We make serving equipment for bars and sell it through dealers. Our customers are short of staff at busy events, so we want a six-axis table-top robot arm that holds a plastic cup under a beer tap and then sets it on the counter.

1. Volume: 1,000 arms a year.
2. Payload: 2 kg at the tool flange. The flange must also take 60 N downwards or sideways. Its face follows ISO 9409-1-31.5-4-M5, so that dealers can fit other tools.
3. Reach: the flange gets at least 450 mm out from the waist axis, and the waist turns at least 140° to each side.
4. Motion: every joint reaches at least 180°/s, and the arm returns to a taught point within 0.5 mm.
5. Cup: our 250 ml disposable cup is 100 mm high, 48 mm across at the bottom, 68 mm at the top and 72 mm over the rim. The arm holds it upright, tilts it 40° for pouring, and leaves it standing on the counter.
6. Mounting: our plate has four M8 threads on a 132 mm square and two 6 mm pins, 51 mm forward and 72 mm left of centre and the opposite. The base may cover 190 mm by 280 mm, sockets included and plugs left out.
7. Mass: 18 kg at most, as one fitter lifts it.
8. Supply: our controller stands in its own cabinet. It gives 200 V for six servo motors of 350 W together, and 24 V for brakes.
9. Power cut: the arm stays where it is.
10. Services: four 4 mm air lines at 0.49 MPa and nine signal lines come out close to the wrist. No cable or hose shows between base and hand.
11. Surroundings: indoors, IP30, wiped by bar staff, so no sharp edges.
12. Duty: up to 12 hours a day, with a year between services. Dealers must be able to change any motor on a bench with hand tools.

**Design reasoning**

**The arm weighs more than the beer**

The worst steady case is the arm stretched level with 2 kg on the flange. I estimate 3.9 kg for the upper arm, 2.4 kg for the elbow, 1.6 kg for the forearm and 0.9 kg for the wrist. About the shoulder that gives 9.81 × (3.9 × 0.105 + 2.4 × 0.235 + 1.6 × 0.376 + 0.9 × 0.46 + 2 × 0.503) = 29.4 N m, of which the payload is only a third. With 60 N down at the flange instead, the shoulder carries 19.5 + 60 × 0.503 = 49.7 N m. The same force sideways asks 30.2 N m of the waist.

**Two short links and a raised forearm**

The upper arm is 210 mm long. The forearm is 210 mm from elbow to wrist axis, but lies 75 mm off the elbow axis, so its true length is √(210² + 75²) = 223 mm. With 70 mm from wrist to flange, the reach is 503 mm.

A forearm in line with the elbow axis would be simpler. But its roll motor needs a housing that reaches 101 mm behind the elbow, and the motor box of the upper arm ends 48 mm below that axis. When the arm straightens, the two would collide. The offset swings the housing down behind the upper arm.

**Where a 92 mm motor fits**

A braked 80 W servo is 92 mm long. In line with a 30 mm reducer on the shoulder axis it makes 122 mm, against a shoulder head of 84 mm. The motor would end 135 mm from the arm's middle, 48 mm outside the cover. So the shoulder and elbow motors lie side by side across the upper arm, 44 mm apart with 40 mm frames, and drive by belt. Belts run on the left and the loom on the right. The waist, roll and bend motors also drive by belt; only the flange motor sits in line with its reducer.

**Torque, speed and play**

0.5 mm at 503 mm is 1 mrad, or 3.4 arcminutes. A planetary gear with a few arcminutes of play could spend that at one joint, so all six reducers are strain wave units with crossed roller bearings.

| Joint | Motor | Ratio | Rated / peak, N m | Speed |
|---|---|---|---|---|
| J1 waist | 80 W | 133 | 12.5 / 56 | 270°/s |
| J2 shoulder | 80 W | 178 | 31 / 57 | 202.5°/s |
| J3 elbow | 50 W | 120 | 13 / 37 | 270°/s |
| J4 roll | 80 W | 100 | 6.6 / 20 | 324°/s |
| J5 bend | 30 W | 100 | 5 / 11 | 324°/s |
| J6 flange | 30 W | 100 | 5 / 11 | 324°/s |

J2 is the tight one. An 80 W motor gives 0.255 N m, and 0.255 × 178 × 0.7 is 31.8 N m, rated as 31, against 29.4 needed. A higher ratio would help: with 35 teeth on the driven pulley instead of 32, the motor's 6,000 rpm still give 185°/s, and the rating rises to the 34 N m that the reducer bears. J3 needs 11.2 N m, and J4 and J5 about 1.6 N m each. Acceleration comes out of the peak ratings.

At J2, J3 and J5 a ball bearing opposite the reducer shares the load, so each link is held on both sides.

**A loom that turns with the joints**

A hose pack outside would be easy to change, but the brief rules it out. At J1 and J4 the loom runs through hollow reducers, inside acetal tubes that keep it off the spinning shafts. At J2, J3 and J5 it passes through the support bearing, in acetal liners.

There is no sleeve round it. Hoses and wires lie loose and greased, so each twists alone. The hoses bear about 450° a metre. J1 twists them 160° over 372 mm, or 430° a metre, and J4 160° over 362 mm, or 442°. That margin is thin, and J2 has none: 120° over 250 mm is 480° a metre, so its run must grow to at least 267 mm.

**A fork without a gripper**

A powered gripper adds mass, air use and crevices. A fixed fork in glass-filled PBT can do the job, because the cup tapers by 5.7° a side. It wedges in a seat of the same taper, and stays there while friction exceeds 0.10.

To let go, the arm stands the cup on the counter and sinks the fork until the flange axis is 50 mm up. The cup is 58 mm across there and the fork's mouth 60 mm, so it can draw back. That leaves about 1 mm a side, which is why the 0.5 mm of repeatability matters.

**Sand, steel moulds and bar stock**

The links are closed, hollow shapes with bearing seats on several sides. At 1,000 a year, A356 sand castings suit them: cores form undercuts that a die could not release, and machining sets the fits. Outer cast walls have 1.2° of draft. Milling from solid would turn most of each block into chips, and still could not reach the inside.

The covers are moulded in ABS with 2.2 mm walls. Flat plates are laser-cut. The deck, nose, tool flange, tubes and liners are turned. Motors, reducers, belts, bearings, sockets and fittings are bought.

**Stops, brakes and zero**

Every motor has a spring-closed brake. Holding 29.4 N m at J2 takes 29.4 / 178 = 0.17 N m at the motor, before friction helps. The brake acts through the belt, so a broken belt at J2 or J3 would let the arm down. To keep the motors off the axes, both belts must bear several times their motor's peak pull, which is to be checked with the belt maker. The service plan has both changed every year, with the arm propped, as the brake can't hold a joint while its belt is off.

J1 to J4 have hard stops just beyond the controller's limits. J2 has little room for overrun, so its two nylon pads are hard; a fast overrun crushes one, which is then replaced and the support bearing checked. J5 and J6 rely on the controller alone. A 3 mm pin through both links sets the zero of J1 to J5, and a gauge that of J6.

**Built from the waist up**

The J1 drive is built and tensioned under the upturned shoulder, with the loom already threaded, then lowered into the base and screwed from below. The upper arm follows, then elbow, forearm and wrist, and the side support that closes the upper arm. The covers and the cup holder come last.

Motor plates and brackets slide 1 mm each way to tension the belts. Driven pulleys have no flanges, so a belt slides on. The J1 motor is reached from below, so the arm must come off the counter for it.

**Against the brief**

1. Volume: processes chosen for 1,000 a year; not costed.
2. Payload: not shown. With its centre at the flange J2 is at 95% of its rating, on estimated masses, an assumed efficiency and no allowance for heat under the cover. It needs the larger pulley and a heat test. 60 N: met for short pushes only, as it takes 49.7 N m at J2, within the 57 N m peak but above the 31 N m rating, 23 N m at J3, rated for 13, and 30.2 N m at J1, which is rated for 12.5. A steady 60 N needs a larger J2 reducer, and larger motors than the 350 W supply allows: are short pushes enough for the buyer? The reducer faces hold by screw friction without dowels, which is to be tested. The flange follows the standard.
3. Reach: met, 503 mm against 450, and 160° to each side against 140°.
4. Speed: met, 202.5°/s at the slowest joint against 180. Repeatability: to be tested.
5. Cup: release not shown: repeatability takes half of the 1 mm a side, and the spread of cups and fork must be measured against the rest; grip at 40° of tilt to be tested.
6. Mounting: met. The base covers 168 mm by 247 mm with its sockets, of 190 mm by 280 mm allowed.
7. Mass: met, 15.1 kg of 18 rated with the holder.
8. Supply: met, 3 × 80 + 50 + 2 × 30 = 350 W.
9. Power cut: a brake on every axis; holding to be tested.
10. Services: route met, hoses still open under 12. All lines run inside to an outlet on top of the forearm, about 100 mm behind the wrist axis.
11. IP30: to be tested with a 2.5 mm probe, as the elbow covers stand about 2.4 mm off the frame at their seam. The 0.1 mm left is less than a sand casting varies, so a lip must close the gap. The covers have no gaskets, so a spill can get in and may carry 200 V to whoever wipes the arm, though its links are earthed. So the manual has the arm switched off at the cabinet before it is wiped, and a 30 mA residual-current breaker made for servo drives fitted in the controller's 200 V feed. It must be checked that their normal leakage doesn't trip it. Machined edges that hands meet are broken 0.4 mm.
12. Service year: not met yet and still to be tested, with the loom as the weak spot: besides the twist, its hoses bend on only about 11 mm at the outlet, and bear 20. They need angled fittings and a wider route, for which room has to be found. The wear of the reducers over 12 × 365 = 4,380 hours must be worked out. Motor changes: to be tested on a bench; besides hexagon keys and a cross driver they take the zero pins and the gauge.

**To be done next**

The model that follows settles none of this. All six hold up its release:

1. Confirm the strength of the J2 and J3 belts with their maker.
2. Check that the drives' leakage doesn't trip the breaker in the 200 V feed.
3. Ease the bend of the air hoses, and their twist at J2.
4. Settle the steady push with the buyer.
5. Regear J2 and test its motor's heat.
6. Close the gap at the elbow covers.

design.py (build123d, millimetres) builds the pieces and their assembly, and ends with product, the parts list, where each made piece names the folder of its shop programs. Its other words: bodies: what moves as one, the first standing still; joins: how the copies of a body hold; order: each copy with the way it comes from, and how far; show: about six seconds of the product at work; stands: false if it is held, hung or bolted down; mounted: what a wall, door or bench holds; yearly: how many are made in a year; spec: the ratings, loads, sizes and flows of such a product; tools: tool points with their payload; harnesses: wires and cables with their ends, holds and runs, cut to length. Part 1 of 4:

FILE: design.py
"""Six-axis table-top arm for 2 kg, with a cup holder for serving beer.

Each link has its own frame: x forward, y to the robot's left, z up, with the upper arm upright and the forearm level.
Belts run on the left, the loom on the right.
"""
import math
from collections import defaultdict, namedtuple
from functools import cache

from build123d import *


# ---- Axes
J2_HEIGHT, ARM_LENGTH, ELBOW_OFFSET, FOREARM_LENGTH, WRIST_LENGTH = 280, 210, 75, 210, 70
POSE = dict(J1=0, J2=37.5, J3=116.5, J4=0, J5=-68, J6=-10)
LIMITS = dict(J1=(-160, 160), J2=(-120, 120), J3=(19, 160), J4=(-160, 160), J5=(-120, 120), J6=(-360, 360))
SPEED = dict(J1=270, J2=202.5, J3=270, J4=324, J5=324, J6=324)
# N m, rated and peak: at most motor x ratio x 0.7, or the reducer's limit.
# The seals and bearings of the hollow reducers first take 0.36 (J1) and 0.27 N m (J4) off their input; 0.8 of the rest comes out.
TORQUE = dict(J1=(12.5, 56), J2=(31, 57), J3=(13, 37), J4=(6.6, 20), J5=(5, 11), J6=(5, 11))
OVERTRAVEL = 2  # from the controller's limit to the stop

# ---- Shop sizes
DRAFT = 1.2  # on cast and moulded walls
SHUT_OFF = 3  # on the edges of a notch, along which a mould's halves shut on each other
STOCK = 1.5  # on cast faces that are machined
LEAD_IN = 0.4
EDGE_BREAK = 0.4  # on edges that a hand meets
SLIP = 0.04  # off a spigot
PILOT_PLAY = 0.015  # off the spigots that centre a wave generator, g6
NIP = 0.01  # off the seat of a pressed bearing, N7
KEY_NIP = 0.03  # off the keyway of a motor, P9
THROUGH = -2  # where a hole through a plate ends
PITCH = {2.5: 0.45, 3: 0.5, 4: 0.7, 5: 0.8, 6: 1, 12: 1}
CLEAR = {2.5: 2.9, 3: 3.4, 4: 4.5, 5: 5.5, 6: 6.6, 8: 9}
CAP_HEAD = {2.5: (4.5, 2), 3: (5.5, 2.5), 4: (7, 3), 5: (8.5, 4), 6: (10, 5)}  # ISO 4762: head, key
PAN_HEAD = {2.5: (5, 2.1), 3: (5.6, 2.4)}  # ISO 7045: head, height


def polar(radius, angle, centre=(0, 0)):
    return centre[0] + radius * math.cos(math.radians(angle)), centre[1] + radius * math.sin(math.radians(angle))


class Bolts(namedtuple("Bolts", "count m circle start")):
    """A bolt circle."""

    def spots(self, centre=(0, 0)):
        return [polar(self.circle / 2, self.start + 360 * k / self.count, centre) for k in range(self.count)]


# ---- Servo motors
Servo = namedtuple("Servo", "watts frame corner stator brake encoder flange spigot shaft reach bolts")
SERVO_80 = Servo(80, 40, 53, 52, 26, 14, 5, 30, 8, 25, Bolts(2, 4, 46, 45))
SERVO_50 = SERVO_80._replace(watts=50, stator=40)
SERVO_30 = Servo(30, 28, 38, 36, 20, 12, 3.5, 20, 5, 13, Bolts(2, 2.5, 33, 45))
SHAFT_FLAT = 0.5
Key = namedtuple("Key", "width length in_shaft in_hub")  # DIN 6885 A
SHAFT_KEY, MOTOR_KEY, MOTOR_KEY_AT = Key(2, 6, 1.2, 1), Key(3, 14, 1.8, 1.4), 13.5  # 40 mm servos come with this 3 mm key in their 8 mm shaft, 28 mm ones with a flat
SET_SCREW_LENGTH, SET_SCREW_ANGLES = 4, (0, -90)  # one on the key or flat, and one across it
SOCKET_OFFSET, SOCKET_HEIGHT = 5, 1.5

# ---- Strain wave reducers
Hollow = namedtuple("Hollow", "size ratio pitch flange_d flange_t hub_d hub_t pilot shaft bore reach flange_bolts hub_bolts")
GEAR_1 = Hollow(20, 50, 50, 90, 17, 70, 10, 50, 30, 21, 24, Bolts(12, 3, 84, 15), Bolts(8, 4, 61, 22.5))
GEAR_4 = Hollow(17, 50, 43, 80, 14, 64, 20, 45, 25, 19, 22.5, Bolts(12, 3, 74, 15), Bolts(8, 3, 54, 22.5))
Cup = namedtuple("Cup", "size ratio pitch d length out_d flange_d bore case_bolts out_bolts pilot", defaults=(0,))
# The case screws of J2 and J3 are clocked so that both spans of each belt run between them.
GEAR_2 = Cup(20, 100, 50, 70, 30, 44, 0, 8, Bolts(12, 3, 64, 12), Bolts(8, 5, 34, 22.5))  # bears a mean torque of 34 N m
GEAR_3 = Cup(17, 100, 43, 62, 26.5, 38, 0, 8, Bolts(10, 3, 56, 22), Bolts(8, 5, 27, 22.5))
GEAR_5 = Cup(11, 100, 28, 38, 21, 26, 50, 0, Bolts(6, 3, 44, 30), Bolts(6, 3, 13.5, 0))
GEAR_6 = GEAR_5._replace(bore=SERVO_30.shaft, pilot=1.5)
GEARS = dict(J1=GEAR_1, J2=GEAR_2, J3=GEAR_3, J4=GEAR_4, J5=GEAR_5, J6=GEAR_6)
GEAR_FLANGE, PILOT_DEPTH = 2.5, 1.5
SPIGOT_WALL, SPIGOT_LENGTH, SPIGOT_SEAT = 3, 1.8, 2  # on the input faces of J2 and J3
WAVE_HUB_D, WAVE_HUB_PROUD, WAVE_HUB_DEPTH = 16, 1.5, 9  # keyed hubs of J2 and J3, from the input face
J6_HUB_D, J6_HUB_DEPTH, J6_SET_SCREWS = 12, 8.2, 2.8

# ---- Seals that close the grease rooms of J2, J3 and J6 on the input side
ORing = namedtuple("ORing", "bore cord")
J2_RING, J3_RING, J6_RING, MOTOR_RING = ORing(52, 1.5), ORing(45, 1.5), ORing(36, 1), ORing(22, 1)
GLAND_WIDTH, GLAND_HEIGHT = {1: 1.4, 1.5: 2}, {1: 0.75, 1.5: 1.15}  # by cord: squeezed by a quarter, three quarters full
LipSeal = namedtuple("LipSeal", "bore d width")
SHAFT_SEAL, MOTOR_SEAL, LIP_GRIP = LipSeal(12, 19, 3), LipSeal(5, 9, 2), 0.15

# ---- Toothed belts: pitch, width, teeth of the motor pulley, the driven pulley and the belt
Belt = namedtuple("Belt", "pitch width small large teeth")
BELTS = dict(J1=Belt(3, 6, 18, 48, 68), J2=Belt(3, 6, 18, 32, 85), J3=Belt(3, 6, 20, 24, 73), J4=Belt(3, 6, 18, 36, 47), J5=Belt(2, 4, 30, 30, 115))
CORD_DEPTH = {2: 0.25, 3: 0.38}
Gap = namedtuple("Gap", "radius depth mouth tip")
TOOTH_GAP = {2: Gap(0.58, 0.78, 1.55, 0.15), 3: Gap(0.9, 1.17, 2.4, 0.25)}  # 2GT and 3GT grooves, with rounded tips
BELT_TOOTH = {2: (0.555, 0.75), 3: (0.85, 1.14)}  # radius, height
FACE_MARGIN = {2: 0.8, 3: 1}  # by which a plain pulley is wider than its belt
BELT_PLANE = {2: 10.4, 3: 17}  # from the motor's face


def centres(belt):
    """The distance between the pulleys at which the belt is taut."""
    free = belt.pitch * (belt.teeth - (belt.small + belt.large) / 2)
    step = belt.pitch * (belt.large - belt.small) / math.pi
    return (free + math.sqrt(free**2 - 2 * step**2)) / 4


def pulley_d(pitch, teeth):
    return round(pitch * teeth / math.pi - 2 * CORD_DEPTH[pitch], 2)


# ---- Ball bearings: bore, outside, width
Bearing = namedtuple("Bearing", "bore d width")
BEARING_6808, BEARING_6805, BEARING_698, BEARING_623 = Bearing(40, 52, 7), Bearing(25, 37, 7), Bearing(8, 19, 6), Bearing(3, 10, 4)
WAVE_GAP, WAVE_T, WAVE_SET = 1, 0.3, 0.3  # wave washers behind the support bearings
TRUNNION_PLAY, DATUM_D = 0.03, 5  # f6; the hole on a joint's axis from which its bearing seat is bored

# ---- End stops and zero holes
# The stops only catch an overrun. J1 to J5 are zeroed by a gauge pin through both links, and J6 by a gauge from the nose to the tool pin.
STOP_PLAY = 0.5  # at each side of a stop in its track
J1_STOP_R, J1_BUFFER_D, J1_TRACK_DEPTH, POST_SPIGOT, POST_COLLAR = 57, 22, 6.5, 12, 20  # a urethane ring on a post of the deck
J2_STOP_R, J2_BUFFER_D, J2_BUFFER_ROOM, J2_BUFFER_LEAD, J2_TRACK_DEPTH = 37.5, 15, 16, 1, 6  # a pin, and a nylon pad that is met early at each end of its track
STOP_PIN, STOP_PIN_LENGTH, STOP_PIN_NIP, POST_WASHER_T = 10, 20, 0.04, 1.6
J3_STOP_R, J3_STOP_ANGLE, J3_PIN_LENGTH, J3_TRACK_DEPTH = 33, -45, 24, 10.5  # a pin, and a urethane rod that lies in each end of its track
J3_BUFFER_D, J3_BUFFER_LENGTH, J3_BUFFER_EDGE, J3_BUFFER_LEAD = 10, 12, 2, 0.5  # is met early, and takes the 3.1 J of an overrun at full speed and load in 4 mm, with 2 kN
STOP_D, STOP_HEIGHT, STOP_M, STOP_THREAD = 9, 5, 6, 8  # the sleeved stud of J4
J4_STOP_R, DOG_ANGLE, DOG_WIDTH, DOG_NOSE, DOG_HEIGHT, DOG_EAR = 37.5, 30, 6, 13, 9.5, 1.5  # the dog on the J4 reducer meets its stud at 163
ZERO_PIN, ZERO_DEPTH, J2_ZERO_R, J3_ZERO_R, J5_ZERO_R, J6_ZERO_R = 3, 4, 42, 37, 30, 23.5
J1_ZERO, J4_ZERO = (-74.5, 0), (-36.5, 30)  # reached behind the panel and under the right elbow cover


def track_ends(axis, radius, middle=0, beyond=-STOP_PLAY):
    """The angles of two centres that lie so far beyond a stop at each end of its travel."""
    reach = OVERTRAVEL + math.degrees(beyond / radius)
    return middle + LIMITS[axis][0] - reach, middle + LIMITS[axis][1] + reach


# ---- Base. Outlines are circles (u, v, radius) joined by tangents, anticlockwise; a negative radius is an inside corner.
ORIGIN = (0, 0)
BASE_HEIGHT, BASE_REAR, BASE_UNDER, BASE_WALL = 155, -140, 8, 4.5
DRUM_R, COLLAR_R, COLLAR_UNDER, BOX_HALF, FOOT_HALF, FOOT_SEAT = 79, 84, 142, 54, 80, 15
BOX_EDGE_R, FOOT_CORNER = 1.5, [(77.5, 71), (69, 79)]  # the edges of the box, and the cut-off corner of a foot
BOX_SIDE = [(-30, 8, 3), (-30, 146, 3), (-88, 137, 10), (-135, 133, 8), (-140, 8, 3)]
FOOT_SIDE = [(77, 0, 3), (77, 15, 3), (46, 29, -9), (29, 27, 7), (-29, 27, 7), (-46, 29, -9), (-77, 15, 3), (-77, 0, 3), (-39, 0, 3), (-32, 3, -3), (32, 3, -3), (39, 0, 3)]
FOOT_BOLTS = [(x, y) for x in (-66, 66) for y in (-66, 66)]  # for four M8 bolts
FOOT_SEATS = [(x, y) for x in (-71, 71) for y in (-87, 87)]  # centres of the seats under their heads
FOOT_PINS = [(51, 72), (-51, -72)]  # 6 H7, for a round and a diamond pin
FOOT_NOTCH = (34, 56)  # ends the front feet square where the seat of the bottom plate runs out
DECK_UNDER, DECK_TOP, DECK_D, DECK_PIN, LEDGE_R, LEDGE_UNDER = 142, 150, 156, (0, 68), 52, 134
DECK_SCREW_R, DECK_SCREW_ANGLES = 58, (25, 75, 125, -125, -75, -25)
DECK_SCREWS = [polar(DECK_SCREW_R, angle) for angle in DECK_SCREW_ANGLES]
BOTTOM_SCREWS = [(70, 0), (20, 67), (20, -67), (-75, 46), (-75, -46), (-128, 46), (-128, -46)]
PANEL_SCREWS = [(y, z) for y in (-47, 47) for z in (22, 124)]
PANEL_SIZE, PANEL_MIDDLE, PANEL_T, BOTTOM_T = (104, 120), 73, 3, 1.5
SOCKET_AT, SOCKET_BODY, SOCKET_DEPTH, SOCKET_BOLTS = (-21, 57), 36, 12, Bolts(4, 3, 54, 45)
PANEL_OUTLET, EARTH_AT = (23, 57), (-22, 27)
BOARD_SIZE, BOARD_T, BOARD_AT, BOARD_SPACER = (76, 38), 1.6, 104, 5
BOARD_HOLES, CELL_HOLDER_PEGS = [(x, y) for x in (-34, 34) for y in (-15, 15)], [(-23.25, 14), (23.25, 2)]
BASE_BRACKET, BASE_EARTH, BASE_BOSS_SEAT, BASE_BOSS_TOP = (-15, -62), (-100, 39), 16, 29
J1_MOTOR, J1_BRACKET_HEIGHT, J1_STOP = (-centres(BELTS["J1"]), 0), 29, (J1_STOP_R, 0)

# ---- Shoulder
J2 = (0, J2_HEIGHT)
SKIRT_UNDER, SHOULDER_HALF, HEAD_R = 156, 42, 50
NECK = (99, 222, -62)
LOBE = [(40, 207.5), (42, 204), (47, 198), (55, 193), (70, 187), (86, 180)]  # y, height of the ridge
SHOULDER_PAD_AT, SHOULDER_PAD_SEAT = 169, 78
Pad = namedtuple("Pad", "length width holes")
SHOULDER_PAD, ELBOW_PAD, PAD_T = Pad(27, 13, 15), Pad(38, 14, 24), 4
J1_SEAT = DECK_TOP + GEAR_1.hub_t + GEAR_1.flange_t
PLUG_AT, PLUG_SINK = (-4, J2_HEIGHT), 9
SHOULDER_EARTH = (-6, J2_HEIGHT + 6)

# ---- Upper arm
J3 = (0, ARM_LENGTH)
ARM_SIDE = [(0, 0, 54), (*J3, 42), (-74, 172, -40), (-53, 46, -15)]
TRAY = [(0, 0, 46), (30, 150, 8), (-20, 150, 8), (-53, 46, -22.5)]
ARM_BOX = [(0, 105, 50), (30, 77, 10), (76.5, 125, -40), (32, 152, 10), (-27, 156, 6), (-24, 72, 10)]  # waisted in front for the folded, rolled forearm
CHEEK_IN, CHEEK_FLOOR, CHEEK_SEAM, CHEEK_OUT, CHEEK_END = 43, 50, 57, 62, 162.5
CHEEK_STEP = [(75, -75, 5), (75, 137, 5), (32, CHEEK_END - 10, 10), (-75, CHEEK_END - 5, 5), (-75, -75, 5)]  # sloped in front for the stroke of the J3 buffer
ARM_CROWN = [(-60, 86), (110, 84.5), (260, 75)]  # z, y of the cover's face
ARM_COVER_SCREWS = {79: [(43, 39), (-30, 38)], 73: [(36, 177), (-25, 177)]}  # by the height of their posts
ARM_MOTOR_X, BOSS_TOP = 5, CHEEK_OUT + 0.5
J2_MOTOR = (ARM_MOTOR_X, math.sqrt(centres(BELTS["J2"]) ** 2 - ARM_MOTOR_X**2))
J3_MOTOR = (ARM_MOTOR_X, ARM_LENGTH - math.sqrt(centres(BELTS["J3"]) ** 2 - ARM_MOTOR_X**2))
SUPPORT_SCREWS = [(-24, 80), (32, 80), (-24, 149), (32, 149)]  # the side support is located by its two trunnions alone
ARM_BRACKET, ARM_EARTH, ARM_BRACKET_SEAT = (33, 112), (33, 134), 59
LOOM_BORE, LINER_D, LINER_FLANGE, LINER_FLANGE_T, LINER_SEAT = 30, 34, 38, 3, 4
INPUT_SEAT, INPUT_FLOOR = 49, 61  # between these lie the two bearings of a pulley shaft
CIRCLIP_D, CIRCLIP_T, CIRCLIP_GROOVE = 20, 1, 1.1  # DIN 472 for a 19 mm bore
J2_SEAT, J3_SEAT, SPIGOT_FLOOR = CHEEK_IN - GEAR_2.length, CHEEK_IN - GEAR_3.length, CHEEK_IN + SPIGOT_SEAT
WEB = 7  # the wall that a reducer's output is screwed to

# ---- Elbow, about the J4 line
J3_LUG = (0, -ELBOW_OFFSET)
ELBOW_FRONT, ELBOW_REAR, ELBOW_HALF, ELBOW_HEIGHT, REAR_R = 88, -101, 56, 43, 35
ELBOW_SIDE = [(84, -39, 4), (84, 39, 4), (45, -557, 600), (ELBOW_REAR + REAR_R, 0, REAR_R), (45, 557, 600)]
SIDE_CROWN_R, EDGE_R, ELBOW_TAPER, SEAM_GAP = 220, 7, 1.2, 0.2
BEAD_WIDTH, BEAD_HEIGHT, SPLIT_EDGE_R = 4, 0.8, 1.5  # the bead along the covers' seam, and their edges at the split
ELBOW_CORNER_R = 0.7  # inside that edge; a larger round would sink the gloss face
LUG_R, LUG_HALF = 42, 52
LUG_GAP, HUB_GAP, J4_WINDOW_R = 2.1, 2.6, GEAR_4.flange_d / 2 + 1  # the covers' notches at the seam
GATE_LAND = (4, 4)  # at the edge of the J4 window, inside the split; the gate is cut off flush with it
LUG_SIDE = [(*J3_LUG, LUG_R), (56, -70, -13), (61, -38, 3), (-30, -38, 3), (-40, -44, -8)]
BULKHEAD_REAR, BULKHEAD_FRONT, FRAME_FRONT, YOKE_FRONT, FRAME_HALF, FRAME_HEIGHT = 50, 57, 67, 75, 41, 36
ELBOW_COVER_SCREWS = {48: [(70, 23), (70, -23)], 45: [(-86, 0)]}
ELBOW_PAD_AT = 60
J4_BRACKET_SCREWS, J4_BRACKET_THREAD = [polar(38, angle) for angle in (33, 51)], 12
J4_MOTOR, SPINE_RIGHT, SPINE_LEFT = polar(centres(BELTS["J4"]), -21), 7, 5
ELBOW_BRACKET, ELBOW_BRACKET_ANGLE, ELBOW_EARTH = (-41, -26), 0, (-60, -23)
J4_STOP, J3_TRACK_FLOOR = polar(-J4_STOP_R, DOG_ANGLE), J3_TRACK_DEPTH - ELBOW_HALF
J3_BUFFER_ANGLES = track_ends("J3", J3_STOP_R, J3_STOP_ANGLE - 90, (STOP_PIN + J3_BUFFER_LENGTH) / 2 - J3_BUFFER_LEAD)

# ---- Forearm, in the elbow's frame
J5 = (FOREARM_LENGTH, 0)
FOREARM_REAR, FOREARM_HALF, FORK_HALF, FOREARM_FLOOR, NOSE_R = 89.5, 45, 33.5, 38, 38
J5_CHEEK = FORK_HALF + 6  # the seats of the J5 reducer and the support: their M3 screws have 5.5 of thread, and get 1.6 N m
J5_FACE = J5_CHEEK + GEAR_FLANGE
FOREARM_SIDE = [(165, 157, 200), (*J5, NOSE_R), (165, -157, 200), (FOREARM_REAR + 4, 39, 4), (FOREARM_REAR + 4, -39, 4)]
FOREARM_BLANK = FOREARM_SIDE[:3] + [(u - 15, v, r) for u, v, r in FOREARM_SIDE[3:]]  # carried on past the rear face
FORK_ROOT, FORK_R = FOREARM_LENGTH - 52, 14
FOREARM_COVER_SCREWS = [(95, 0), (185, 34), (185, -34)]
FORK_DEPTH = [(0, 57), (26, 59), (44, 66)]  # z, how far the gap reaches behind J5
J4_SEAT = BULKHEAD_FRONT + GEAR_4.hub_t + GEAR_4.flange_t
J5_BELT_ANGLE = 13
J5_MOTOR = polar(-centres(BELTS["J5"]), J5_BELT_ANGLE, J5)
IDLER_ALONG, IDLER_ASIDE, IDLER_SPACER = 38, 13, 8  # from J5 and from the belt's centre line
J5_IDLER = polar(IDLER_ASIDE, J5_BELT_ANGLE + 90, polar(-IDLER_ALONG, J5_BELT_ANGLE, J5))
OUTLET_AT, OUTLET_SIZE, OUTLET_T, OUTLET_SEAT = (109, 16), (33, 40), 7, 40
OUTLET_SOCKET, OUTLET_PORTS = (0, -9.5), [(5, 2), (-5, 2), (5, 12), (-5, 12)]
OUTLET_SCREWS = [(x, y) for x in (-13, 13) for y in (-16, 16)]
OUTLET_WINDOW = (19, 33)
FITTING_LENGTH, SIGNAL_DEPTH, SIGNAL_PINS = 7, 19.5, Bolts(10, 1, 6, 0)
CLIP_AT, CLIP_REACH, CLIP_HEIGHT, WRIST_LOOM = (156, 8), 7, 3.8, 5
FOREARM_ROOM_FRONT, CLIP_SEAT_AT, CLIP_SEAT = 147, (CLIP_AT[0] - 4, CLIP_AT[1] - 3), (26, 19)  # the seat is open to the motor room, for the loom
FOREARM_EARTH, FOREARM_EARTH_SEAT = (175, -20), 41

# ---- Wrist, about its centre
WRIST_D, WRIST_REAR, WRIST_FRONT, NOSE_FRONT, WRIST_BOSS_D = 65, -28, 43, 58, 52
J5_SEAT, J5_WALL, WRIST_EARTH = 21, 3.5, polar(26.5, 140)
NOSE_BOLTS, NOSE_SPIGOT, NOSE_NOTCH, NOSE_BEVEL = Bolts(8, 2.5, 58, 22.5), 2, 8, 1.5
CAP_END, CAP_SCREWS = -51, [(0, 28), (0, -28)]
# The tool face is ISO 9409-1-31.5-4-M5.
FLANGE_D, FLANGE_RECESS, FLANGE_RECESS_DEPTH, FLANGE_BOLTS, FLANGE_PIN = 40, 20, 6, Bolts(4, 5, 31.5, 45), 5

# ---- Covers
COVER_WALL, WELL_D, WELL_FLOOR, ARM_COVER_DRAFT, ARM_COVER_RIM = 2.2, 6.8, 2, 3, CHEEK_SEAM + 0.5  # walls and draft

# ---- Motor plates, loom guides and brackets
PLATE_T, SMALL_PLATE_T, PLATE_EAR, J5_EAR, TENSION = 4, 2.5, 27, 22, 1
ADAPTER_T, J1_PLATE_T, J4_PLATE_T, WASHER_T = 6.5, 7, 7, 0.8
MOTOR_PLATE, MOTOR_PLATE_R = (SERVO_80.frame + 2, 2 * PLATE_EAR + 10), 7
BRACKET_T, BRACKET_REACH = 1.5, 27
Guide = namedtuple("Guide", "d bore length flange collar reach")  # a guide tube runs "length" through the reducer, and its collar "reach" into the link
GUIDE_1, GUIDE_4 = Guide(20.2, 18.4, 53, 38, 22, 17), Guide(18.4, 16.8, 58.5, 38, 21, 17)
GUIDE_FLANGE_T, GUIDE_PIN, GUIDE_PIN_AT = 2, 3, (0, 15.5)
TONGUE_DROP, TONGUE_LENGTH, TIE_HOLE, TIE_HOLES_APART = 4, 11, 3, 8  # the end of each tube, to which the loom is tied

# ---- Cup holder and cup, from the flange face
HUB_D, HUB_LENGTH, HUB_SKIRT, HOLDER_WALL, HOLDER_RIB = 50, 13.5, 9, 3, 1.8
HOLDER_CORNER_R, RIB_ROOT_R = HOLDER_WALL / 2, 0.8  # inside the stem and the hub
FORK_T, CUP_AT, PRONG_R, PRONG_END = 13, 96, 37, 13  # the mouth frees a standing cup with the flange axis 50 above the counter
CUP_RIM, CUP_TOP, CUP_BOTTOM, CUP_HEIGHT, CUP_PROUD = 72, 68, 48, 100, 12


# ======== Sketches and features

AXES = dict(X=Vector(1, 0, 0), Y=Vector(0, 1, 0), Z=Vector(0, 0, 1))
SLOPE = math.tan(math.radians(DRAFT))


def level(axis, at):
    """The plane across an axis; its u and v are the other two axes in their order."""
    return dict(X=Plane.YZ.offset(at), Y=Plane.XZ.offset(-at), Z=Plane.XY.offset(at))[axis]


def sign(way):
    return 1 if way[0] == "+" else -1


def disc(radius, centre=ORIGIN):
    return [(*centre, radius)]


def oblong(u0, u1, v0, v1, r):
    return [(u1 - r, v0 + r, r), (u1 - r, v1 - r, r), (u0 + r, v1 - r, r), (u0 + r, v0 + r, r)]


def around(centre, size, r):
    return oblong(centre[0] - size[0] / 2, centre[0] + size[0] / 2, centre[1] - size[1] / 2, centre[1] + size[1] / 2, r)


def grown(circles, by):
    return [(u, v, r + by) for u, v, r in circles]


def swung(circles, angle, centre):
    """An outline or a row of spots, turned about its origin and set down at centre."""
    return [(*polar(math.hypot(u, v), math.degrees(math.atan2(v, u)) + angle, centre), *rest) for u, v, *rest in circles]


def corners(circles):
    """For each circle of an outline: centre, radius, the angle at which the outline meets it, and the angle it turns through."""
    normals = []
    for (u0, v0, r0), (u1, v1, r1) in zip(circles, circles[1:] + circles[:1]):
        normals.append(math.degrees(math.atan2(v1 - v0, u1 - u0) - math.acos((r0 - r1) / math.hypot(u1 - u0, v1 - v0))))
    return [((u, v), r, a, (b - a) % 360 if r > 0 else -((a - b) % 360)) for (u, v, r), a, b in zip(circles, normals[-1:] + normals, normals)]


def outline(circles):
    if len(circles) == 1:
        return Face(Wire.make_circle(circles[0][2], Plane(origin=circles[0][:2])))
    arcs = [[polar(r, start + turn * t, centre) for t in (0, 0.5, 1)] for centre, r, start, turn in corners(circles)]
    edges = []
    for arc, following in zip(arcs, arcs[1:] + arcs[:1]):
        edges += [Edge.make_three_point_arc(*arc), Edge.make_line(arc[2], following[0])]
    return Face(Wire(edges))


def prism(axis, circles, start, end):
    return Solid.extrude(level(axis, start) * outline(circles), AXES[axis] * (end - start))


def drafted(axis, circles, start, end, parting=0, slope=SLOPE):
    """A prism that has its full outline at the parting and tapers away from it."""
    stations = sorted({start, end, min(max(parting, min(start, end)), max(start, end))})
    if len(circles) == 1:
        rim = [(circles[0][2] - slope * abs(h - parting), h) for h in stations]
        return turned(axis, [(0, stations[0]), *rim, (0, stations[-1])], circles[0][:2])
    return Solid.make_loft([(level(axis, h) * outline(grown(circles, -slope * abs(h - parting)))).outer_wire() for h in stations], ruled=True)


def turned(axis, profile, centre=ORIGIN):
    """A profile of (radius, height) revolved about a line along the axis."""
    points = [level(axis, h).from_local_coords((centre[0], centre[1] - r)) for r, h in profile]
    return Solid.revolve(Face(Wire.make_polygon(points)), 360, Axis(level(axis, 0).from_local_coords(centre), AXES[axis]))


def tube(bore, d, start, end, axis="Z", centre=ORIGIN):
    return turned(axis, [(bore / 2, start), (d / 2, start), (d / 2, end), (bore / 2, end)], centre)


def softened(solid, axis, radius, ends=(0, -1)):
    """The solid with the edges of its end faces rounded."""
    faces = solid.faces().sort_by(Axis((0, 0, 0), AXES[axis]))
    return solid.fillet(radius, [edge for end in ends for edge in faces[end].edges()])


# Machined features. "way" is the side from which the tool comes; top and floor are coordinates along that axis.
Flat = namedtuple("Flat", "name way top floor u0 u1 v0 v1")
Pocket = namedtuple("Pocket", "name way top floor circles rim_only", defaults=(False,))
Bore = namedtuple("Bore", "name way top floor spots d cored mouth", defaults=(0, None))  # one with a mouth is a fit, with a lead-in there
Spigot = namedtuple("Spigot", "name way top floor spot d clear")
Groove = namedtuple("Groove", "name way top floor spot radius width start end")
Gland = namedtuple("Gland", "name way top floor spot d width")  # a ring groove in a face, d across its outer wall
BackFace = namedtuple("BackFace", "name way top floor spots d entry")  # cut by a disc cutter that comes from entry times each spot
Recess = namedtuple("Recess", "name way top floor spots d")  # a groove inside a bore
Break = namedtuple("Break", "name way top floor circles within")  # a chamfer round the face at top, or only within some outlines
Teeth = namedtuple("Teeth", "name way top floor pitch count")
Drill = namedtuple("Drill", "name way top floor spots d")
Ream = namedtuple("Ream", "name way top floor spots d")
Tap = namedtuple("Tap", "name way top floor spots d")


def toothed(pitch, count):
    """The outline of a timing pulley: a tip, a groove and a tip for each gap."""
    gap, rim = TOOTH_GAP[pitch], pulley_d(pitch, count) / 2
    lip = math.degrees(gap.mouth / 2 / (rim - gap.tip))
    form = [(*polar(rim - gap.tip, -lip), gap.tip), (rim - gap.depth + gap.radius, 0, -gap.radius), (*polar(rim - gap.tip, lip), gap.tip)]
    return [circle for k in range(count) for circle in swung(form, 360 * k / count, ORIGIN)]


def hole_depth(cut):
    """How far the drill's full diameter goes past the floor."""
    return {Drill: 0, Ream: 1, Tap: 2.5 * PITCH.get(cut.d, 0)}[type(cut)]


def drill_d(cut):
    return {Drill: cut.d, Ream: round(cut.d - 0.2, 1), Tap: cut.d - PITCH.get(cut.d, 0)}[type(cut)]


def removed(cut):
    """The solids that a machined feature takes away."""
    axis, out, top, floor = cut.way[1], sign(cut.way), cut.top, cut.floor
    if isinstance(cut, Flat):
        rim = Wire.make_polygon([(cut.u0, cut.v0), (cut.u1, cut.v0), (cut.u1, cut.v1), (cut.u0, cut.v1)])
        return [Solid.extrude(level(axis, floor) * Face(rim), AXES[axis] * (top - floor))]
    if isinstance(cut, Pocket):
        return [prism(axis, cut.circles, floor, top)]
    if isinstance(cut, Break):
        end = top + math.copysign(1, floor - top)
        rim = prism(axis, grown(cut.circles, 1), top, end) - drafted(axis, grown(cut.circles, 1 - EDGE_BREAK), top, end, end, 1)
        return [rim & prism(axis, stretch, top - 2, top + 2) for stretch in cut.within] or [rim]
    if isinstance(cut, Teeth):
        return [prism(axis, disc(pulley_d(cut.pitch, cut.count) / 2 + 1), floor, top) - prism(axis, toothed(cut.pitch, cut.count), floor, top)]
    if isinstance(cut, Groove):
        arc = [[polar(cut.radius + side * cut.width / 2, a, cut.spot) for a in (cut.start, (cut.start + cut.end) / 2, cut.end)] for side in (1, -1)]
        tips = [polar(cut.width / 2, a + turn, polar(cut.radius, a, cut.spot)) for a, turn in ((cut.start, -90), (cut.end, 90))]
        rim = Wire([Edge.make_three_point_arc(*p) for p in (arc[0], (arc[0][2], tips[1], arc[1][2]), arc[1][::-1], (arc[1][0], tips[0], arc[0][0]))])
        return [Solid.extrude(level(axis, floor) * Face(rim), AXES[axis] * (top - floor))]
    r = cut.d / 2
    if isinstance(cut, (BackFace, Recess)):
        return [prism(axis, disc(r, spot), floor, top) for spot in cut.spots]
    if isinstance(cut, Gland):
        return [tube(cut.d - 2 * cut.width, cut.d, floor, top, axis, cut.spot)]
    if isinstance(cut, Spigot):
        return [turned(axis, [(r, floor), (cut.clear / 2, floor), (cut.clear / 2, top), (r - LEAD_IN, top), (r, top - out * LEAD_IN)], cut.spot)]
    if isinstance(cut, Bore):
        profile = [(0, floor), (r, floor), (r, top), (0, top)]
        if cut.mouth is not None:
            profile = [(0, floor), (r, floor), (r, cut.mouth - out * LEAD_IN), (r + LEAD_IN, cut.mouth), (0, cut.mouth)]
    else:
        core, end = drill_d(cut) / 2, floor - out * hole_depth(cut)
        step = [(core, end), (core, floor)] if core < r else []
        profile = [(0, end - out * core * math.tan(math.radians(20))), *step, (r, floor), (r, top), (0, top)]
    return [turned(axis, profile, spot) for spot in cut.spots]


def gland(seal, way, face, spot=ORIGIN, gap=0):
    """The groove for an O-ring, whose other face stands off by gap."""
    return Gland("O-ring groove", way, face, face - sign(way) * (GLAND_HEIGHT[seal.cord] - gap), spot, seal.bore + 2 * seal.cord, GLAND_WIDTH[seal.cord])


def edge_break(name, way, face, circles, within=(), behind=False):
    """A face that lies behind looks away from the spindle."""
    return Break(f"edge of {name}", way, face, face + sign(way) * (EDGE_BREAK if behind else -EDGE_BREAK), circles, within)


def machine(cuts):
    for cut in cuts:
        add(removed(cut), mode=Mode.SUBTRACT)


def pair(centre, du, dv):
    return [(centre[0] - du, centre[1] - dv), (centre[0] + du, centre[1] + dv)]


def oval(pad, centre=ORIGIN, upright=False):
    end, side = pad.width * 0.44, pad.length * 1.2
    circles = [(pad.length / 2 - end, 0, end), (0, pad.width / 2 - side, side), (end - pad.length / 2, 0, end), (0, side - pad.width / 2, side)]
    return [(centre[0] - v, centre[1] + u, r) if upright else (centre[0] + u, centre[1] + v, r) for u, v, r in circles]


def keyhole(radius, rear, half, r=10):
    """The plan of the base's drum and rear box."""
    neck = -math.sqrt((radius + r + 0.5) ** 2 - (half + r) ** 2)
    return [(0, 0, radius), (neck, half + r, -r), (rear + r, half - r, r), (rear + r, r - half, r), (neck, -half - r, -r)]


# ======== Cast links. Each is its outer form, less its cores, less what is machined.

@cache
def base_form():
    with BuildPart() as form:
        add(softened(drafted("Y", FOOT_SIDE, -FOOT_HALF, FOOT_HALF), "Y", 1))
        add(prism("Z", disc(106), -10, 50), mode=Mode.INTERSECT)
        drum = turned("Z", [(0, 0), (DRUM_R, 0), (DRUM_R, COLLAR_UNDER - 4), (COLLAR_R, COLLAR_UNDER), (COLLAR_R, 170), (0, 170)])
        add(drum & drafted("Y", oblong(-100, 100, BASE_UNDER - 3, BASE_HEIGHT + 3, 5), -90, 90))
        add(softened(drafted("Y", BOX_SIDE, -BOX_HALF, BOX_HALF), "Y", BOX_EDGE_R))
    return form.part


@cache
def base_core():
    inside, half = DRUM_R - BASE_WALL, BOX_HALF - BASE_WALL
    with BuildPart() as core:
        add(turned("Z", [(0, -5), (64, -5), (64, 16), (inside, 21), (inside, 124), (66, LEDGE_UNDER - 2), (LEDGE_R, LEDGE_UNDER - STOCK), (LEDGE_R, 144), (66, 144), (76, 146), (76, 160), (0, 160)]))
        # The ledge is open at the back for the J1 motor and the gauge pin, and in front for the screw of the stop post.
        add([prism("Z", gap, 120, 150) for gap in (grown(around(J1_MOTOR, MOTOR_PLATE, MOTOR_PLATE_R), 1.2), oblong(J1_ZERO[0] - 4, -60, -8, 8, 4), oblong(30, 69, -12, 12, 10))])
        add(softened(prism("Y", oblong(BASE_REAR + 9, -40, 17, 134, 6), -half, half), "Y", 4))
        add(prism("Z", oblong(BASE_REAR + 16, -30, -42, 42, 8), -5, 25))
        add(prism("X", oblong(-42, 42, 21, 126, 8), BASE_REAR - 5, BASE_REAR + 15))
        bosses = oblong(BASE_BRACKET[0] - 11, BASE_BRACKET[0] + 11, -90, BASE_BRACKET[1] + 8, 6), oblong(BASE_EARTH[0] - 10, BASE_EARTH[0] + 10, BASE_EARTH[1] - 6, 90, 6)
        add([softened(prism("Z", boss, -5, BASE_BOSS_TOP), "Z", 3, [-1]) for boss in bosses], mode=Mode.SUBTRACT)
    return core.part


FOOT_FRONT = [(x, y, 1) for x, y in (*[(x, -y) for x, y in FOOT_CORNER[::-1]], (FOOT_HALF - 1, 0), *FOOT_CORNER)]
FOOT_PLAN = FOOT_FRONT + swung(FOOT_FRONT, 180, ORIGIN)
PANEL_CORNER = [(BASE_REAR + BOX_EDGE_R, BOX_HALF - BOX_EDGE_R, -BOX_EDGE_R), (BASE_REAR + BOX_EDGE_R, BOX_HALF + 11, 10.5), (BASE_REAR - 12.5, BOX_HALF + 11, 10.5)]
PANEL_ROOM = PANEL_CORNER + [(x, -y, r) for x, y, r in PANEL_CORNER[::-1]]
BASE_CUTS = [  # seats and holes
    Drill("M8 bolt holes", "-Z", -3, 22, FOOT_BOLTS, CLEAR[8]),
    Flat("feet", "-Z", -4, 0, -82, 82, -82, 82),
    Pocket("seat of the bottom plate", "-Z", 0, BASE_UNDER, keyhole(81, BASE_REAR - 15, 60, 12)),
    Pocket("notch between the front feet", "-Z", 0, BASE_UNDER, around((FOOT_HALF, 0), FOOT_NOTCH, 12)),
    BackFace("seats of the bolt heads", "-Z", FOOT_SEAT, FOOT_SEAT + 8, FOOT_SEATS, 60, 1.3),
    Ream("locating holes", "-Z", 0, 9, FOOT_PINS, 6),
    Tap("bottom plate", "-Z", BASE_UNDER, BASE_UNDER + 7, BOTTOM_SCREWS, 3),
    Pocket("bracket seat", "-Z", BASE_UNDER, BASE_BOSS_SEAT, around((BASE_BRACKET[0], BASE_BRACKET[1] + 5), (15, 25), 6.5)),
    Tap("bracket", "-Z", BASE_BOSS_SEAT, BASE_BOSS_SEAT + 8, [BASE_BRACKET], 5),
    Pocket("earth seat", "-Z", BASE_UNDER, BASE_BOSS_SEAT, around((BASE_EARTH[0], BASE_EARTH[1] - 5), (14, 23), 6.5)),
    Tap("earth", "-Z", BASE_BOSS_SEAT, BASE_BOSS_SEAT + 7, [BASE_EARTH], 4),
    Flat("collar", "+Z", BASE_HEIGHT + 4, BASE_HEIGHT, -86, 86, -86, 86),
    Bore("seat of the deck", "+Z", BASE_HEIGHT, DECK_UNDER, [ORIGIN], DECK_D, 2 * LEDGE_R, BASE_HEIGHT),
    BackFace("seats of the deck screws", "+Z", LEDGE_UNDER, LEDGE_UNDER - 4, [polar(DECK_SCREW_R - 14, angle) for angle in DECK_SCREW_ANGLES], 40, 0.6),
    Drill("deck screws", "+Z", DECK_UNDER, LEDGE_UNDER - 1, DECK_SCREWS, CLEAR[5]),
    Ream("deck pin", "+Z", DECK_UNDER, DECK_UNDER - 7, [DECK_PIN], 4),
    edge_break("the collar", "+Z", BASE_HEIGHT, disc(COLLAR_R)),
    *[Pocket("panel face and its round edges", way, top, PANEL_MIDDLE, PANEL_ROOM, rim_only=True) for way, top in (("+Z", 143), ("-Z", 4))],
    edge_break("the feet", "-Z", 0, FOOT_PLAN),
    edge_break("the box", "-Z", BASE_UNDER, oblong(BASE_REAR, 0, -BOX_HALF, BOX_HALF, BOX_EDGE_R), [oblong(BASE_REAR - 5, -FOOT_HALF, -FOOT_HALF, FOOT_HALF, 1)]),
    edge_break("the bolt seats", "-Z", FOOT_SEAT, FOOT_PLAN, [around(spot, (46, 48), 1) for spot in FOOT_SEATS], behind=True),
    Tap("panel", "-X", BASE_REAR, BASE_REAR + 7, PANEL_SCREWS, 3),
]


def make_base():
    with BuildPart() as base:
        add(base_form())
        add(base_core(), mode=Mode.SUBTRACT)
        machine(BASE_CUTS)
    return base.part


def gear_room(gear, centre, seat, mouth):
    """The cast hollow that takes a reducer."""
    return turned("Y", [(0, seat + 3), (gear.d / 2 - 3, seat + 3), (gear.d / 2 - 0.5, seat + 5.5), (gear.d / 2 + 1, mouth + 2), (0, mouth + 2)], centre)


def tent(ridge):
    """The section of a lobe of the skirt: straight flanks under a round ridge."""
    return [(90, ridge - 62, 4), (0, ridge - 24, 24), (-90, ridge - 62, 4)]


@cache
def shoulder_form():
    x, z, r = NECK
    half = SHOULDER_HALF - 0.5
    side = [(110, 145, 5), (110, 154, 5), NECK, (*J2, HEAD_R), (-x, z, r), (-110, 154, 5), (-110, 145, 5)]
    with BuildPart() as form:
        add(softened(drafted("Y", side, -half, half), "Y", 2.5))
        for hand in (1, -1):
            loft([level("Y", hand * y) * outline(tent(ridge)) for y, ridge in LOBE])
        add(turned("Z", [(0, 146), (COLLAR_R + 1.5, 146), (COLLAR_R - 17, 240), (COLLAR_R - 17, 336), (0, 336)]), mode=Mode.INTERSECT)
        add(drafted("Y", oblong(-100, 100, SKIRT_UNDER - 3, 350, 5), -90, 90), mode=Mode.INTERSECT)
        add(drafted("Y", disc(HEAD_R - 3, J2), -SHOULDER_HALF - STOCK, SHOULDER_HALF + STOCK))
        add(gear_room(GEAR_2, J2, J2_SEAT, SHOULDER_HALF), mode=Mode.SUBTRACT)
    return form.part


@cache
def shoulder_core():
    x, z, r = NECK
    room = [(31, 194, 5), (x, z, r - 5), (*J2, HEAD_R - 5), (-x, z, r - 5), (-31, 194, 5)]
    with BuildPart() as core:
        add(softened(prism("Y", room, -32, J2_SEAT - WEB - STOCK), "Y", 3))
        add(softened(prism("Y", oblong(-31, 31, 188, 232, 8), -37, 37), "Y", 4))
        add(prism("Y", disc(22, J2), -50, -25))
        add(turned("Z", [(0, 148), (43, 148), (43, J1_SEAT - 5), (40, J1_SEAT - 2), (10, J1_SEAT - 2), (10, 195), (0, 195)]))
        add(tube(102, 134, 148, 190) & prism("Y", tent(180), -70, 70) & prism("Z", oblong(-30, 30, -80, 80, 2), 140, 200))
    return core.part


def pivot_cuts(gear, centre, seat, half):
    """Reducer seat on the left and bearing seat on the right of the shoulder's head or the elbow's lug."""
    u, v = centre
    return [
        Flat("left face", "+Y", half + STOCK, half, u - 48, u + 48, v - 48, v + 48),
        Bore("room for the reducer", "+Y", half, seat + PILOT_DEPTH, [centre], gear.d + 5),
        Bore("output pilot", "+Y", seat + PILOT_DEPTH, seat, [centre], gear.out_d, 0, seat + PILOT_DEPTH),
        Drill("output screws", "+Y", seat, seat - WEB - 2, gear.out_bolts.spots(centre), CLEAR[5]),
        Ream("datum hole", "+Y", seat, seat - WEB - 3, [centre], DATUM_D),
        Flat("right face", "-Y", -half - STOCK, -half, u - 48, u + 48, v - 48, v + 48),
        Bore("loom way", "-Y", -half, -half + 16, [centre], BEARING_6808.d - 4, 40),
        Bore("bearing seat", "-Y", -half, -half + BEARING_6808.width, [centre], BEARING_6808.d - NIP, 46, -half),
        Bore("seat of the output screws", "-Y", seat - WEB - 3, seat - WEB, [centre], gear.out_bolts.circle + 10),
    ]


def j2_buffer_angles(room=J2_BUFFER_D):
    """To the centres of the J2 buffers, or of the pockets against whose far walls they stand."""
    return track_ends("J2", J2_STOP_R, -90, STOP_PIN / 2 + J2_BUFFER_D - J2_BUFFER_LEAD - room / 2)


def guide_seat(guide, way, seat):
    floor = seat + GUIDE_FLANGE_T
    return [Bore("seat of the guide tube", way, seat, floor, [ORIGIN], guide.flange, 0, seat),
            Bore("way for its collar and tie", way, floor, floor + 12, [ORIGIN], guide.collar + 3),
            Ream("pin of the guide tube", way, floor, floor + 7, [GUIDE_PIN_AT], GUIDE_PIN)]


SHOULDER_CUTS = [  # seats and holes
    Flat("underside", "-Z", SKIRT_UNDER - 4, SKIRT_UNDER, -86, 86, -86, 86),
    Bore("mouth of the J1 seat", "-Z", SKIRT_UNDER, SKIRT_UNDER + J1_TRACK_DEPTH, [ORIGIN], GEAR_1.flange_d + 10, 84),
    Bore("seat of the J1 reducer", "-Z", SKIRT_UNDER + J1_TRACK_DEPTH, J1_SEAT, [ORIGIN], GEAR_1.flange_d, 0, SKIRT_UNDER + J1_TRACK_DEPTH),
    *guide_seat(GUIDE_1, "-Z", J1_SEAT),
    Tap("J1 reducer", "-Z", J1_SEAT, J1_SEAT + 9, GEAR_1.flange_bolts.spots(), 3),
    Groove("J1 stop track", "-Z", SKIRT_UNDER, SKIRT_UNDER + J1_TRACK_DEPTH, ORIGIN, J1_STOP_R, J1_BUFFER_D + 2 * STOP_PLAY, *track_ends("J1", J1_STOP_R)),
    Ream("J1 zero hole", "-Z", SKIRT_UNDER, SKIRT_UNDER + ZERO_DEPTH, [J1_ZERO], ZERO_PIN),
    *pivot_cuts(GEAR_2, J2, J2_SEAT, SHOULDER_HALF),
    Ream("J2 zero hole", "+Y", SHOULDER_HALF, SHOULDER_HALF - ZERO_DEPTH, [(0, J2_HEIGHT + J2_ZERO_R)], ZERO_PIN),
    Bore("pockets of the J2 buffers", "-Y", -SHOULDER_HALF, J2_TRACK_DEPTH - SHOULDER_HALF, [polar(J2_STOP_R, angle, J2) for angle in j2_buffer_angles(J2_BUFFER_ROOM)], J2_BUFFER_ROOM),
    Groove("J2 stop track", "-Y", -SHOULDER_HALF, J2_TRACK_DEPTH - SHOULDER_HALF, J2, J2_STOP_R, STOP_PIN + 2 * STOP_PLAY, *track_ends("J2", J2_STOP_R, -90, STOP_PIN)),
    *[cut for way in ("+Y", "-Y") for cut in (
        Pocket("seat of the oval pad", way, sign(way) * COLLAR_R, sign(way) * SHOULDER_PAD_SEAT, grown(oval(SHOULDER_PAD, (0, SHOULDER_PAD_AT)), 0.3)),
        Tap("oval pad", way, sign(way) * SHOULDER_PAD_SEAT, sign(way) * (SHOULDER_PAD_SEAT - 7), pair((0, SHOULDER_PAD_AT), SHOULDER_PAD.holes / 2, 0), 4))],
    Tap("earth", "-Y", J2_SEAT - WEB, J2_SEAT + 2, [SHOULDER_EARTH], 4),
    Tap("inspection plug", "+X", HEAD_R, HEAD_R - 9, [PLUG_AT], 6),
]


def make_shoulder():
    with BuildPart() as shoulder:
        add(shoulder_form())
        add(shoulder_core(), mode=Mode.SUBTRACT)
        machine(SHOULDER_CUTS)
        add(turned("X", [(0, HEAD_R - PLUG_SINK / 2), (PLUG_SINK / 2 + 1, HEAD_R + 1), (0, HEAD_R + 1)], PLUG_AT), mode=Mode.SUBTRACT)
    return shoulder.part


CHEEK_RIM = grown(ARM_SIDE, -3.2)  # inside the cover

@cache
def cheek():
    """The left cheek of the upper arm, with its rim, tray and cover posts; the side support is its mirror image."""
    with BuildPart() as form:
        add(softened(drafted("Y", ARM_SIDE, CHEEK_IN + 0.5, CHEEK_SEAM, CHEEK_SEAM), "Y", EDGE_BREAK, [0]))
        add(drafted("Y", CHEEK_STEP, 30, CHEEK_SEAM, CHEEK_SEAM), mode=Mode.INTERSECT)
        add(drafted("Y", disc(HEAD_R - 2), CHEEK_IN - STOCK, CHEEK_FLOOR, CHEEK_SEAM))
        add(drafted("Y", CHEEK_RIM, CHEEK_SEAM, CHEEK_OUT, CHEEK_SEAM))
        add(softened(drafted("Y", TRAY, CHEEK_FLOOR + STOCK, CHEEK_OUT + 1, CHEEK_OUT + 1, 2 * SLOPE), "Y", 3, [0]), mode=Mode.SUBTRACT)
        for height, spots in ARM_COVER_SCREWS.items():
            add([drafted("Y", disc(4.3, spot), CHEEK_FLOOR if spot[1] < CHEEK_END else CHEEK_SEAM, height + STOCK, CHEEK_FLOOR) for spot in spots])
    return form.part


def cheek_edges(outside, inside):
    """Along the cover's seam, and round the end that faces the elbow."""
    seam = sign(outside) * CHEEK_SEAM
    return [edge_break("the cheek", outside, seam, ARM_SIDE, [grown(CHEEK_STEP, 1)]),
            edge_break("the J3 end", inside, seam, CHEEK_RIM, [oblong(-60, 60, ARM_LENGTH - 30, ARM_LENGTH + 60, 1)])]


def post_cuts(way, posts=ARM_COVER_SCREWS):
    out = sign(way)
    return [cut for height, spots in posts.items() for cut in (
        Bore("cover posts", way, out * (height + STOCK), out * height, spots, 12),
        Tap("cover", way, out * height, out * (height - 7), spots, 3))]


@cache
def upper_arm_form():
    with BuildPart() as form:
        add(cheek())
        add(drafted("Y", ARM_BOX, -CHEEK_IN - STOCK, CHEEK_FLOOR, CHEEK_FLOOR))
        add(drafted("Y", disc(GEAR_3.d / 2 + 0.5, J3), CHEEK_IN - STOCK, CHEEK_SEAM, CHEEK_SEAM))
        add([drafted("Y", disc(15, spot), CHEEK_FLOOR, BOSS_TOP + STOCK, CHEEK_FLOOR) for spot in (ORIGIN, J3)])
    return form.part


@cache
def upper_arm_core():
    with BuildPart() as core:
        add(prism("Y", oblong(ARM_MOTOR_X - 22, ARM_MOTOR_X + 22, 67, 156, 6), -CHEEK_SEAM, CHEEK_SEAM))
        add(softened(prism("Y", grown(ARM_BOX, -5.5)[:3] + [(30, 152, 5), (-22, 152, 5)] + grown(ARM_BOX, -5.5)[5:], -28, 36), "Y", 4))
    return core.part


UPPER_ARM_CUTS = [  # seats and holes
    Flat("joint face", "-Y", -CHEEK_IN - STOCK, -CHEEK_IN, -36, 44, 53, 165),
    edge_break("the joint face", "-Y", -CHEEK_IN, grown(ARM_BOX, -SLOPE * (CHEEK_FLOOR + CHEEK_IN))),
    Tap("side support", "-Y", -CHEEK_IN, -CHEEK_IN + 10, SUPPORT_SCREWS, 4),
    Bore("face for the J2 reducer", "-Y", CHEEK_IN - STOCK, CHEEK_IN, [ORIGIN], 2 * HEAD_R - 2),
    Bore("face for the J3 reducer", "-Y", CHEEK_IN - STOCK, CHEEK_IN, [J3], GEAR_3.d + 4),
    *[Bore("reducer pilot", "-Y", CHEEK_IN, SPIGOT_FLOOR, [spot], gear.pitch + 2 * SPIGOT_WALL, 0, CHEEK_IN) for gear, spot in ((GEAR_2, ORIGIN), (GEAR_3, J3))],
    *[gland(seal, "-Y", SPIGOT_FLOOR, spot, SPIGOT_SEAT - SPIGOT_LENGTH) for seal, spot in ((J2_RING, ORIGIN), (J3_RING, J3))],
    Bore("shaft ways", "-Y", SPIGOT_FLOOR, BOSS_TOP + 0.5, [ORIGIN, J3], BEARING_698.d - 3),
    Bore("seats of bearings and seal", "-Y", SPIGOT_FLOOR, INPUT_FLOOR, [ORIGIN, J3], BEARING_698.d - NIP, 15, SPIGOT_FLOOR),
    Recess("circlip grooves", "-Y", INPUT_SEAT - CIRCLIP_GROOVE, INPUT_SEAT, [ORIGIN, J3], CIRCLIP_D),
    *post_cuts("+Y"),
    *cheek_edges("+Y", "-Y"),
    Bore("bearing bosses", "+Y", BOSS_TOP + STOCK, BOSS_TOP, [ORIGIN, J3], 34),
    Pocket("seat of the motor plates", "+Y", CHEEK_OUT, CHEEK_FLOOR, oblong(ARM_MOTOR_X - 33, ARM_MOTOR_X + 33, 66, 157, 6.5)),
    Tap("motor plates", "+Y", CHEEK_FLOOR, CHEEK_FLOOR - 8, pair(J2_MOTOR, PLATE_EAR, 0) + pair(J3_MOTOR, PLATE_EAR, 0), 4),
    Bore("seats of the J2 screws", "+Y", CHEEK_FLOOR + 3, CHEEK_FLOOR, GEAR_2.case_bolts.spots(), 8),
    Drill("J2 screws", "+Y", CHEEK_FLOOR, CHEEK_IN - 1, GEAR_2.case_bolts.spots(), CLEAR[3]),
    Bore("seats of the J3 screws", "+Y", CHEEK_OUT + 1, CHEEK_SEAM, GEAR_3.case_bolts.spots(J3), 8),
    Drill("J3 screws", "+Y", CHEEK_SEAM, CHEEK_IN - 1, GEAR_3.case_bolts.spots(J3), CLEAR[3]),
    Bore("spot face for the J2 zero hole", "+Y", CHEEK_FLOOR + 4, CHEEK_FLOOR, [(0, J2_ZERO_R)], 6),
    Ream("J2 zero hole", "+Y", CHEEK_FLOOR, CHEEK_IN - 1, [(0, J2_ZERO_R)], ZERO_PIN),
    Ream("J3 zero hole", "+Y", CHEEK_OUT, CHEEK_SEAM - 1, [(0, ARM_LENGTH - J3_ZERO_R)], ZERO_PIN),
]


def make_upper_arm():
    with BuildPart() as arm:
        add(upper_arm_form())
        add(upper_arm_core(), mode=Mode.SUBTRACT)
        machine(UPPER_ARM_CUTS)
    return arm.part


TRUNNIONS = [(ORIGIN, SHOULDER_HALF), (J3, ELBOW_HALF)]  # each with the face of the link that it enters
J2_STOP, J3_STOP = (0, -J2_STOP_R), polar(J3_STOP_R, J3_STOP_ANGLE, J3)
J2_PIN_FLOOR = J2_TRACK_DEPTH - SHOULDER_HALF - STOP_PLAY - STOP_PIN_LENGTH
J3_PIN_FLOOR = J3_TRACK_FLOOR - STOP_PLAY - J3_PIN_LENGTH


@cache
def arm_support_form():
    with BuildPart() as form:
        add(cheek().mirror(Plane.XZ))
        add(drafted("Y", grown(ARM_BOX, -1), -CHEEK_IN - 1, -CHEEK_IN + STOCK, -CHEEK_IN - 1, slope=1))
        add(drafted("Y", disc(LUG_R - 4, J3), -CHEEK_SEAM, -CHEEK_SEAM + STOCK, -CHEEK_SEAM))
        add(drafted("Y", disc(STOP_PIN, J3_STOP), J3_PIN_FLOOR - 5, -CHEEK_SEAM, -CHEEK_SEAM))
        add(drafted("Y", disc(STOP_PIN + 1, J2_STOP), -CHEEK_OUT + 0.5, -CHEEK_FLOOR, -CHEEK_FLOOR))
        add([drafted("Y", disc(6, spot), -ARM_BRACKET_SEAT - STOCK, -CHEEK_FLOOR, -CHEEK_FLOOR) for spot in (ARM_BRACKET, ARM_EARTH)])
        for spot, face in TRUNNIONS:
            tip, r = -face + BEARING_6808.width + STOCK, LINER_D / 2 - STOCK - 0.5
            add(drafted("Y", disc(BEARING_6808.bore / 2 + 3, spot), -face - 1, tip, -CHEEK_SEAM))
            add(turned("Y", [(0, tip), (r, tip), (r + 0.4, -face - 2), (r + 1.5, -face - 4.5), (r + 4, -face - 6.5), (r + 9, -face - 10), (0, -face - 10)], spot), mode=Mode.SUBTRACT)
        add(drafted("Y", oblong(-17, 26, 68, 155, 6), -CHEEK_SEAM, -CHEEK_IN + 3, -CHEEK_SEAM), mode=Mode.SUBTRACT)
    return form.part


ARM_SUPPORT_CUTS = [  # seats and holes
    Flat("joint face", "+Y", -CHEEK_IN + STOCK, -CHEEK_IN, -36, 44, 53, 165),
    *[cut for spot, face in TRUNNIONS for cut in (
        Bore("end of the trunnion", "+Y", -face + BEARING_6808.width + STOCK, -face + BEARING_6808.width, [spot], 50, 28),
        Spigot("trunnion", "+Y", -face + BEARING_6808.width, -face - WAVE_GAP, spot, BEARING_6808.bore - TRUNNION_PLAY, 98 if spot == ORIGIN else 78))],
    Ream("J2 stop pin", "+Y", -CHEEK_IN, J2_PIN_FLOOR, [J2_STOP], STOP_PIN - STOP_PIN_NIP),
    Ream("J3 stop pin", "+Y", -CHEEK_SEAM, J3_PIN_FLOOR, [J3_STOP], STOP_PIN - STOP_PIN_NIP),
    *[cut for spot, face in TRUNNIONS for cut in (
        Bore("seat of the liner", "-Y", -face - 10, -face - LINER_SEAT, [spot], LINER_FLANGE + 5, 28),
        Bore("bore for the liner", "-Y", -face - LINER_SEAT, -face + BEARING_6808.width + 1, [spot], LINER_D, 28, -face - LINER_SEAT))],
    *post_cuts("-Y"),
    *cheek_edges("-Y", "+Y"),
    Bore("screw seats", "-Y", -CHEEK_OUT, -CHEEK_FLOOR, SUPPORT_SCREWS, 8),
    Drill("screws", "-Y", -CHEEK_FLOOR, -CHEEK_IN + 1, SUPPORT_SCREWS, CLEAR[4]),
    Bore("seats of bracket and earth", "-Y", -CHEEK_OUT, -ARM_BRACKET_SEAT, [ARM_BRACKET, ARM_EARTH], 14),
    Tap("bracket", "-Y", -ARM_BRACKET_SEAT, -ARM_BRACKET_SEAT + 9, [ARM_BRACKET], 5),
    Tap("earth", "-Y", -ARM_BRACKET_SEAT, -ARM_BRACKET_SEAT + 7, [ARM_EARTH], 4),
]


def make_arm_support():
    with BuildPart() as support:
        add(arm_support_form())
        machine(ARM_SUPPORT_CUTS)
    return support.part


@cache
def elbow_frame_form():
    yoke = oblong(BULKHEAD_REAR - 2, YOKE_FRONT, -FRAME_HEIGHT - 2, FRAME_HEIGHT, 3)
    spine = [(-20, -35, 3), (-36, -27, 7), (-62, -12, -6), (*ELBOW_COVER_SCREWS[45][0], 8), (-68, -22, 6)]
    with BuildPart() as form:
        add(softened(drafted("Y", grown(LUG_SIDE, -0.3), -LUG_HALF, LUG_HALF), "Y", 1.5))
        add(drafted("Y", disc(LUG_R, J3_LUG), -ELBOW_HALF - STOCK, ELBOW_HALF + STOCK))
        add(drafted("Y", yoke, -FRAME_HALF, FRAME_HALF))
        add(drafted("Y", spine, -SPINE_RIGHT + 1, SPINE_LEFT))
        add([drafted("Y", disc(6, spot), -SPINE_RIGHT - STOCK, SPINE_LEFT) for spot in (ELBOW_BRACKET, ELBOW_EARTH)])
        add(drafted("Y", oblong(ELBOW_PAD_AT - 7, ELBOW_PAD_AT + 7, 30, ELBOW_HEIGHT - PAD_T + STOCK, 2), -18, 18))
        add([drafted("Y", disc(5.3, spot), -height - STOCK, height + STOCK) for height, spots in ELBOW_COVER_SCREWS.items() for spot in spots])
        add(gear_room(GEAR_3, J3_LUG, J3_SEAT, ELBOW_HALF), mode=Mode.SUBTRACT)
    return form.part


@cache
def elbow_frame_core():
    with BuildPart() as core:
        add(softened(prism("Y", [(*J3_LUG, LUG_R - 5.5), (33, -45, 5)], J3_TRACK_FLOOR + 3.5, J3_SEAT - WEB - STOCK), "Y", 3))
        add(prism("Y", disc(22, J3_LUG), -ELBOW_HALF - 5, -35))
        add(prism("Z", oblong(-25, 22, -41, -1, 8), -65, -25))
    return core.part
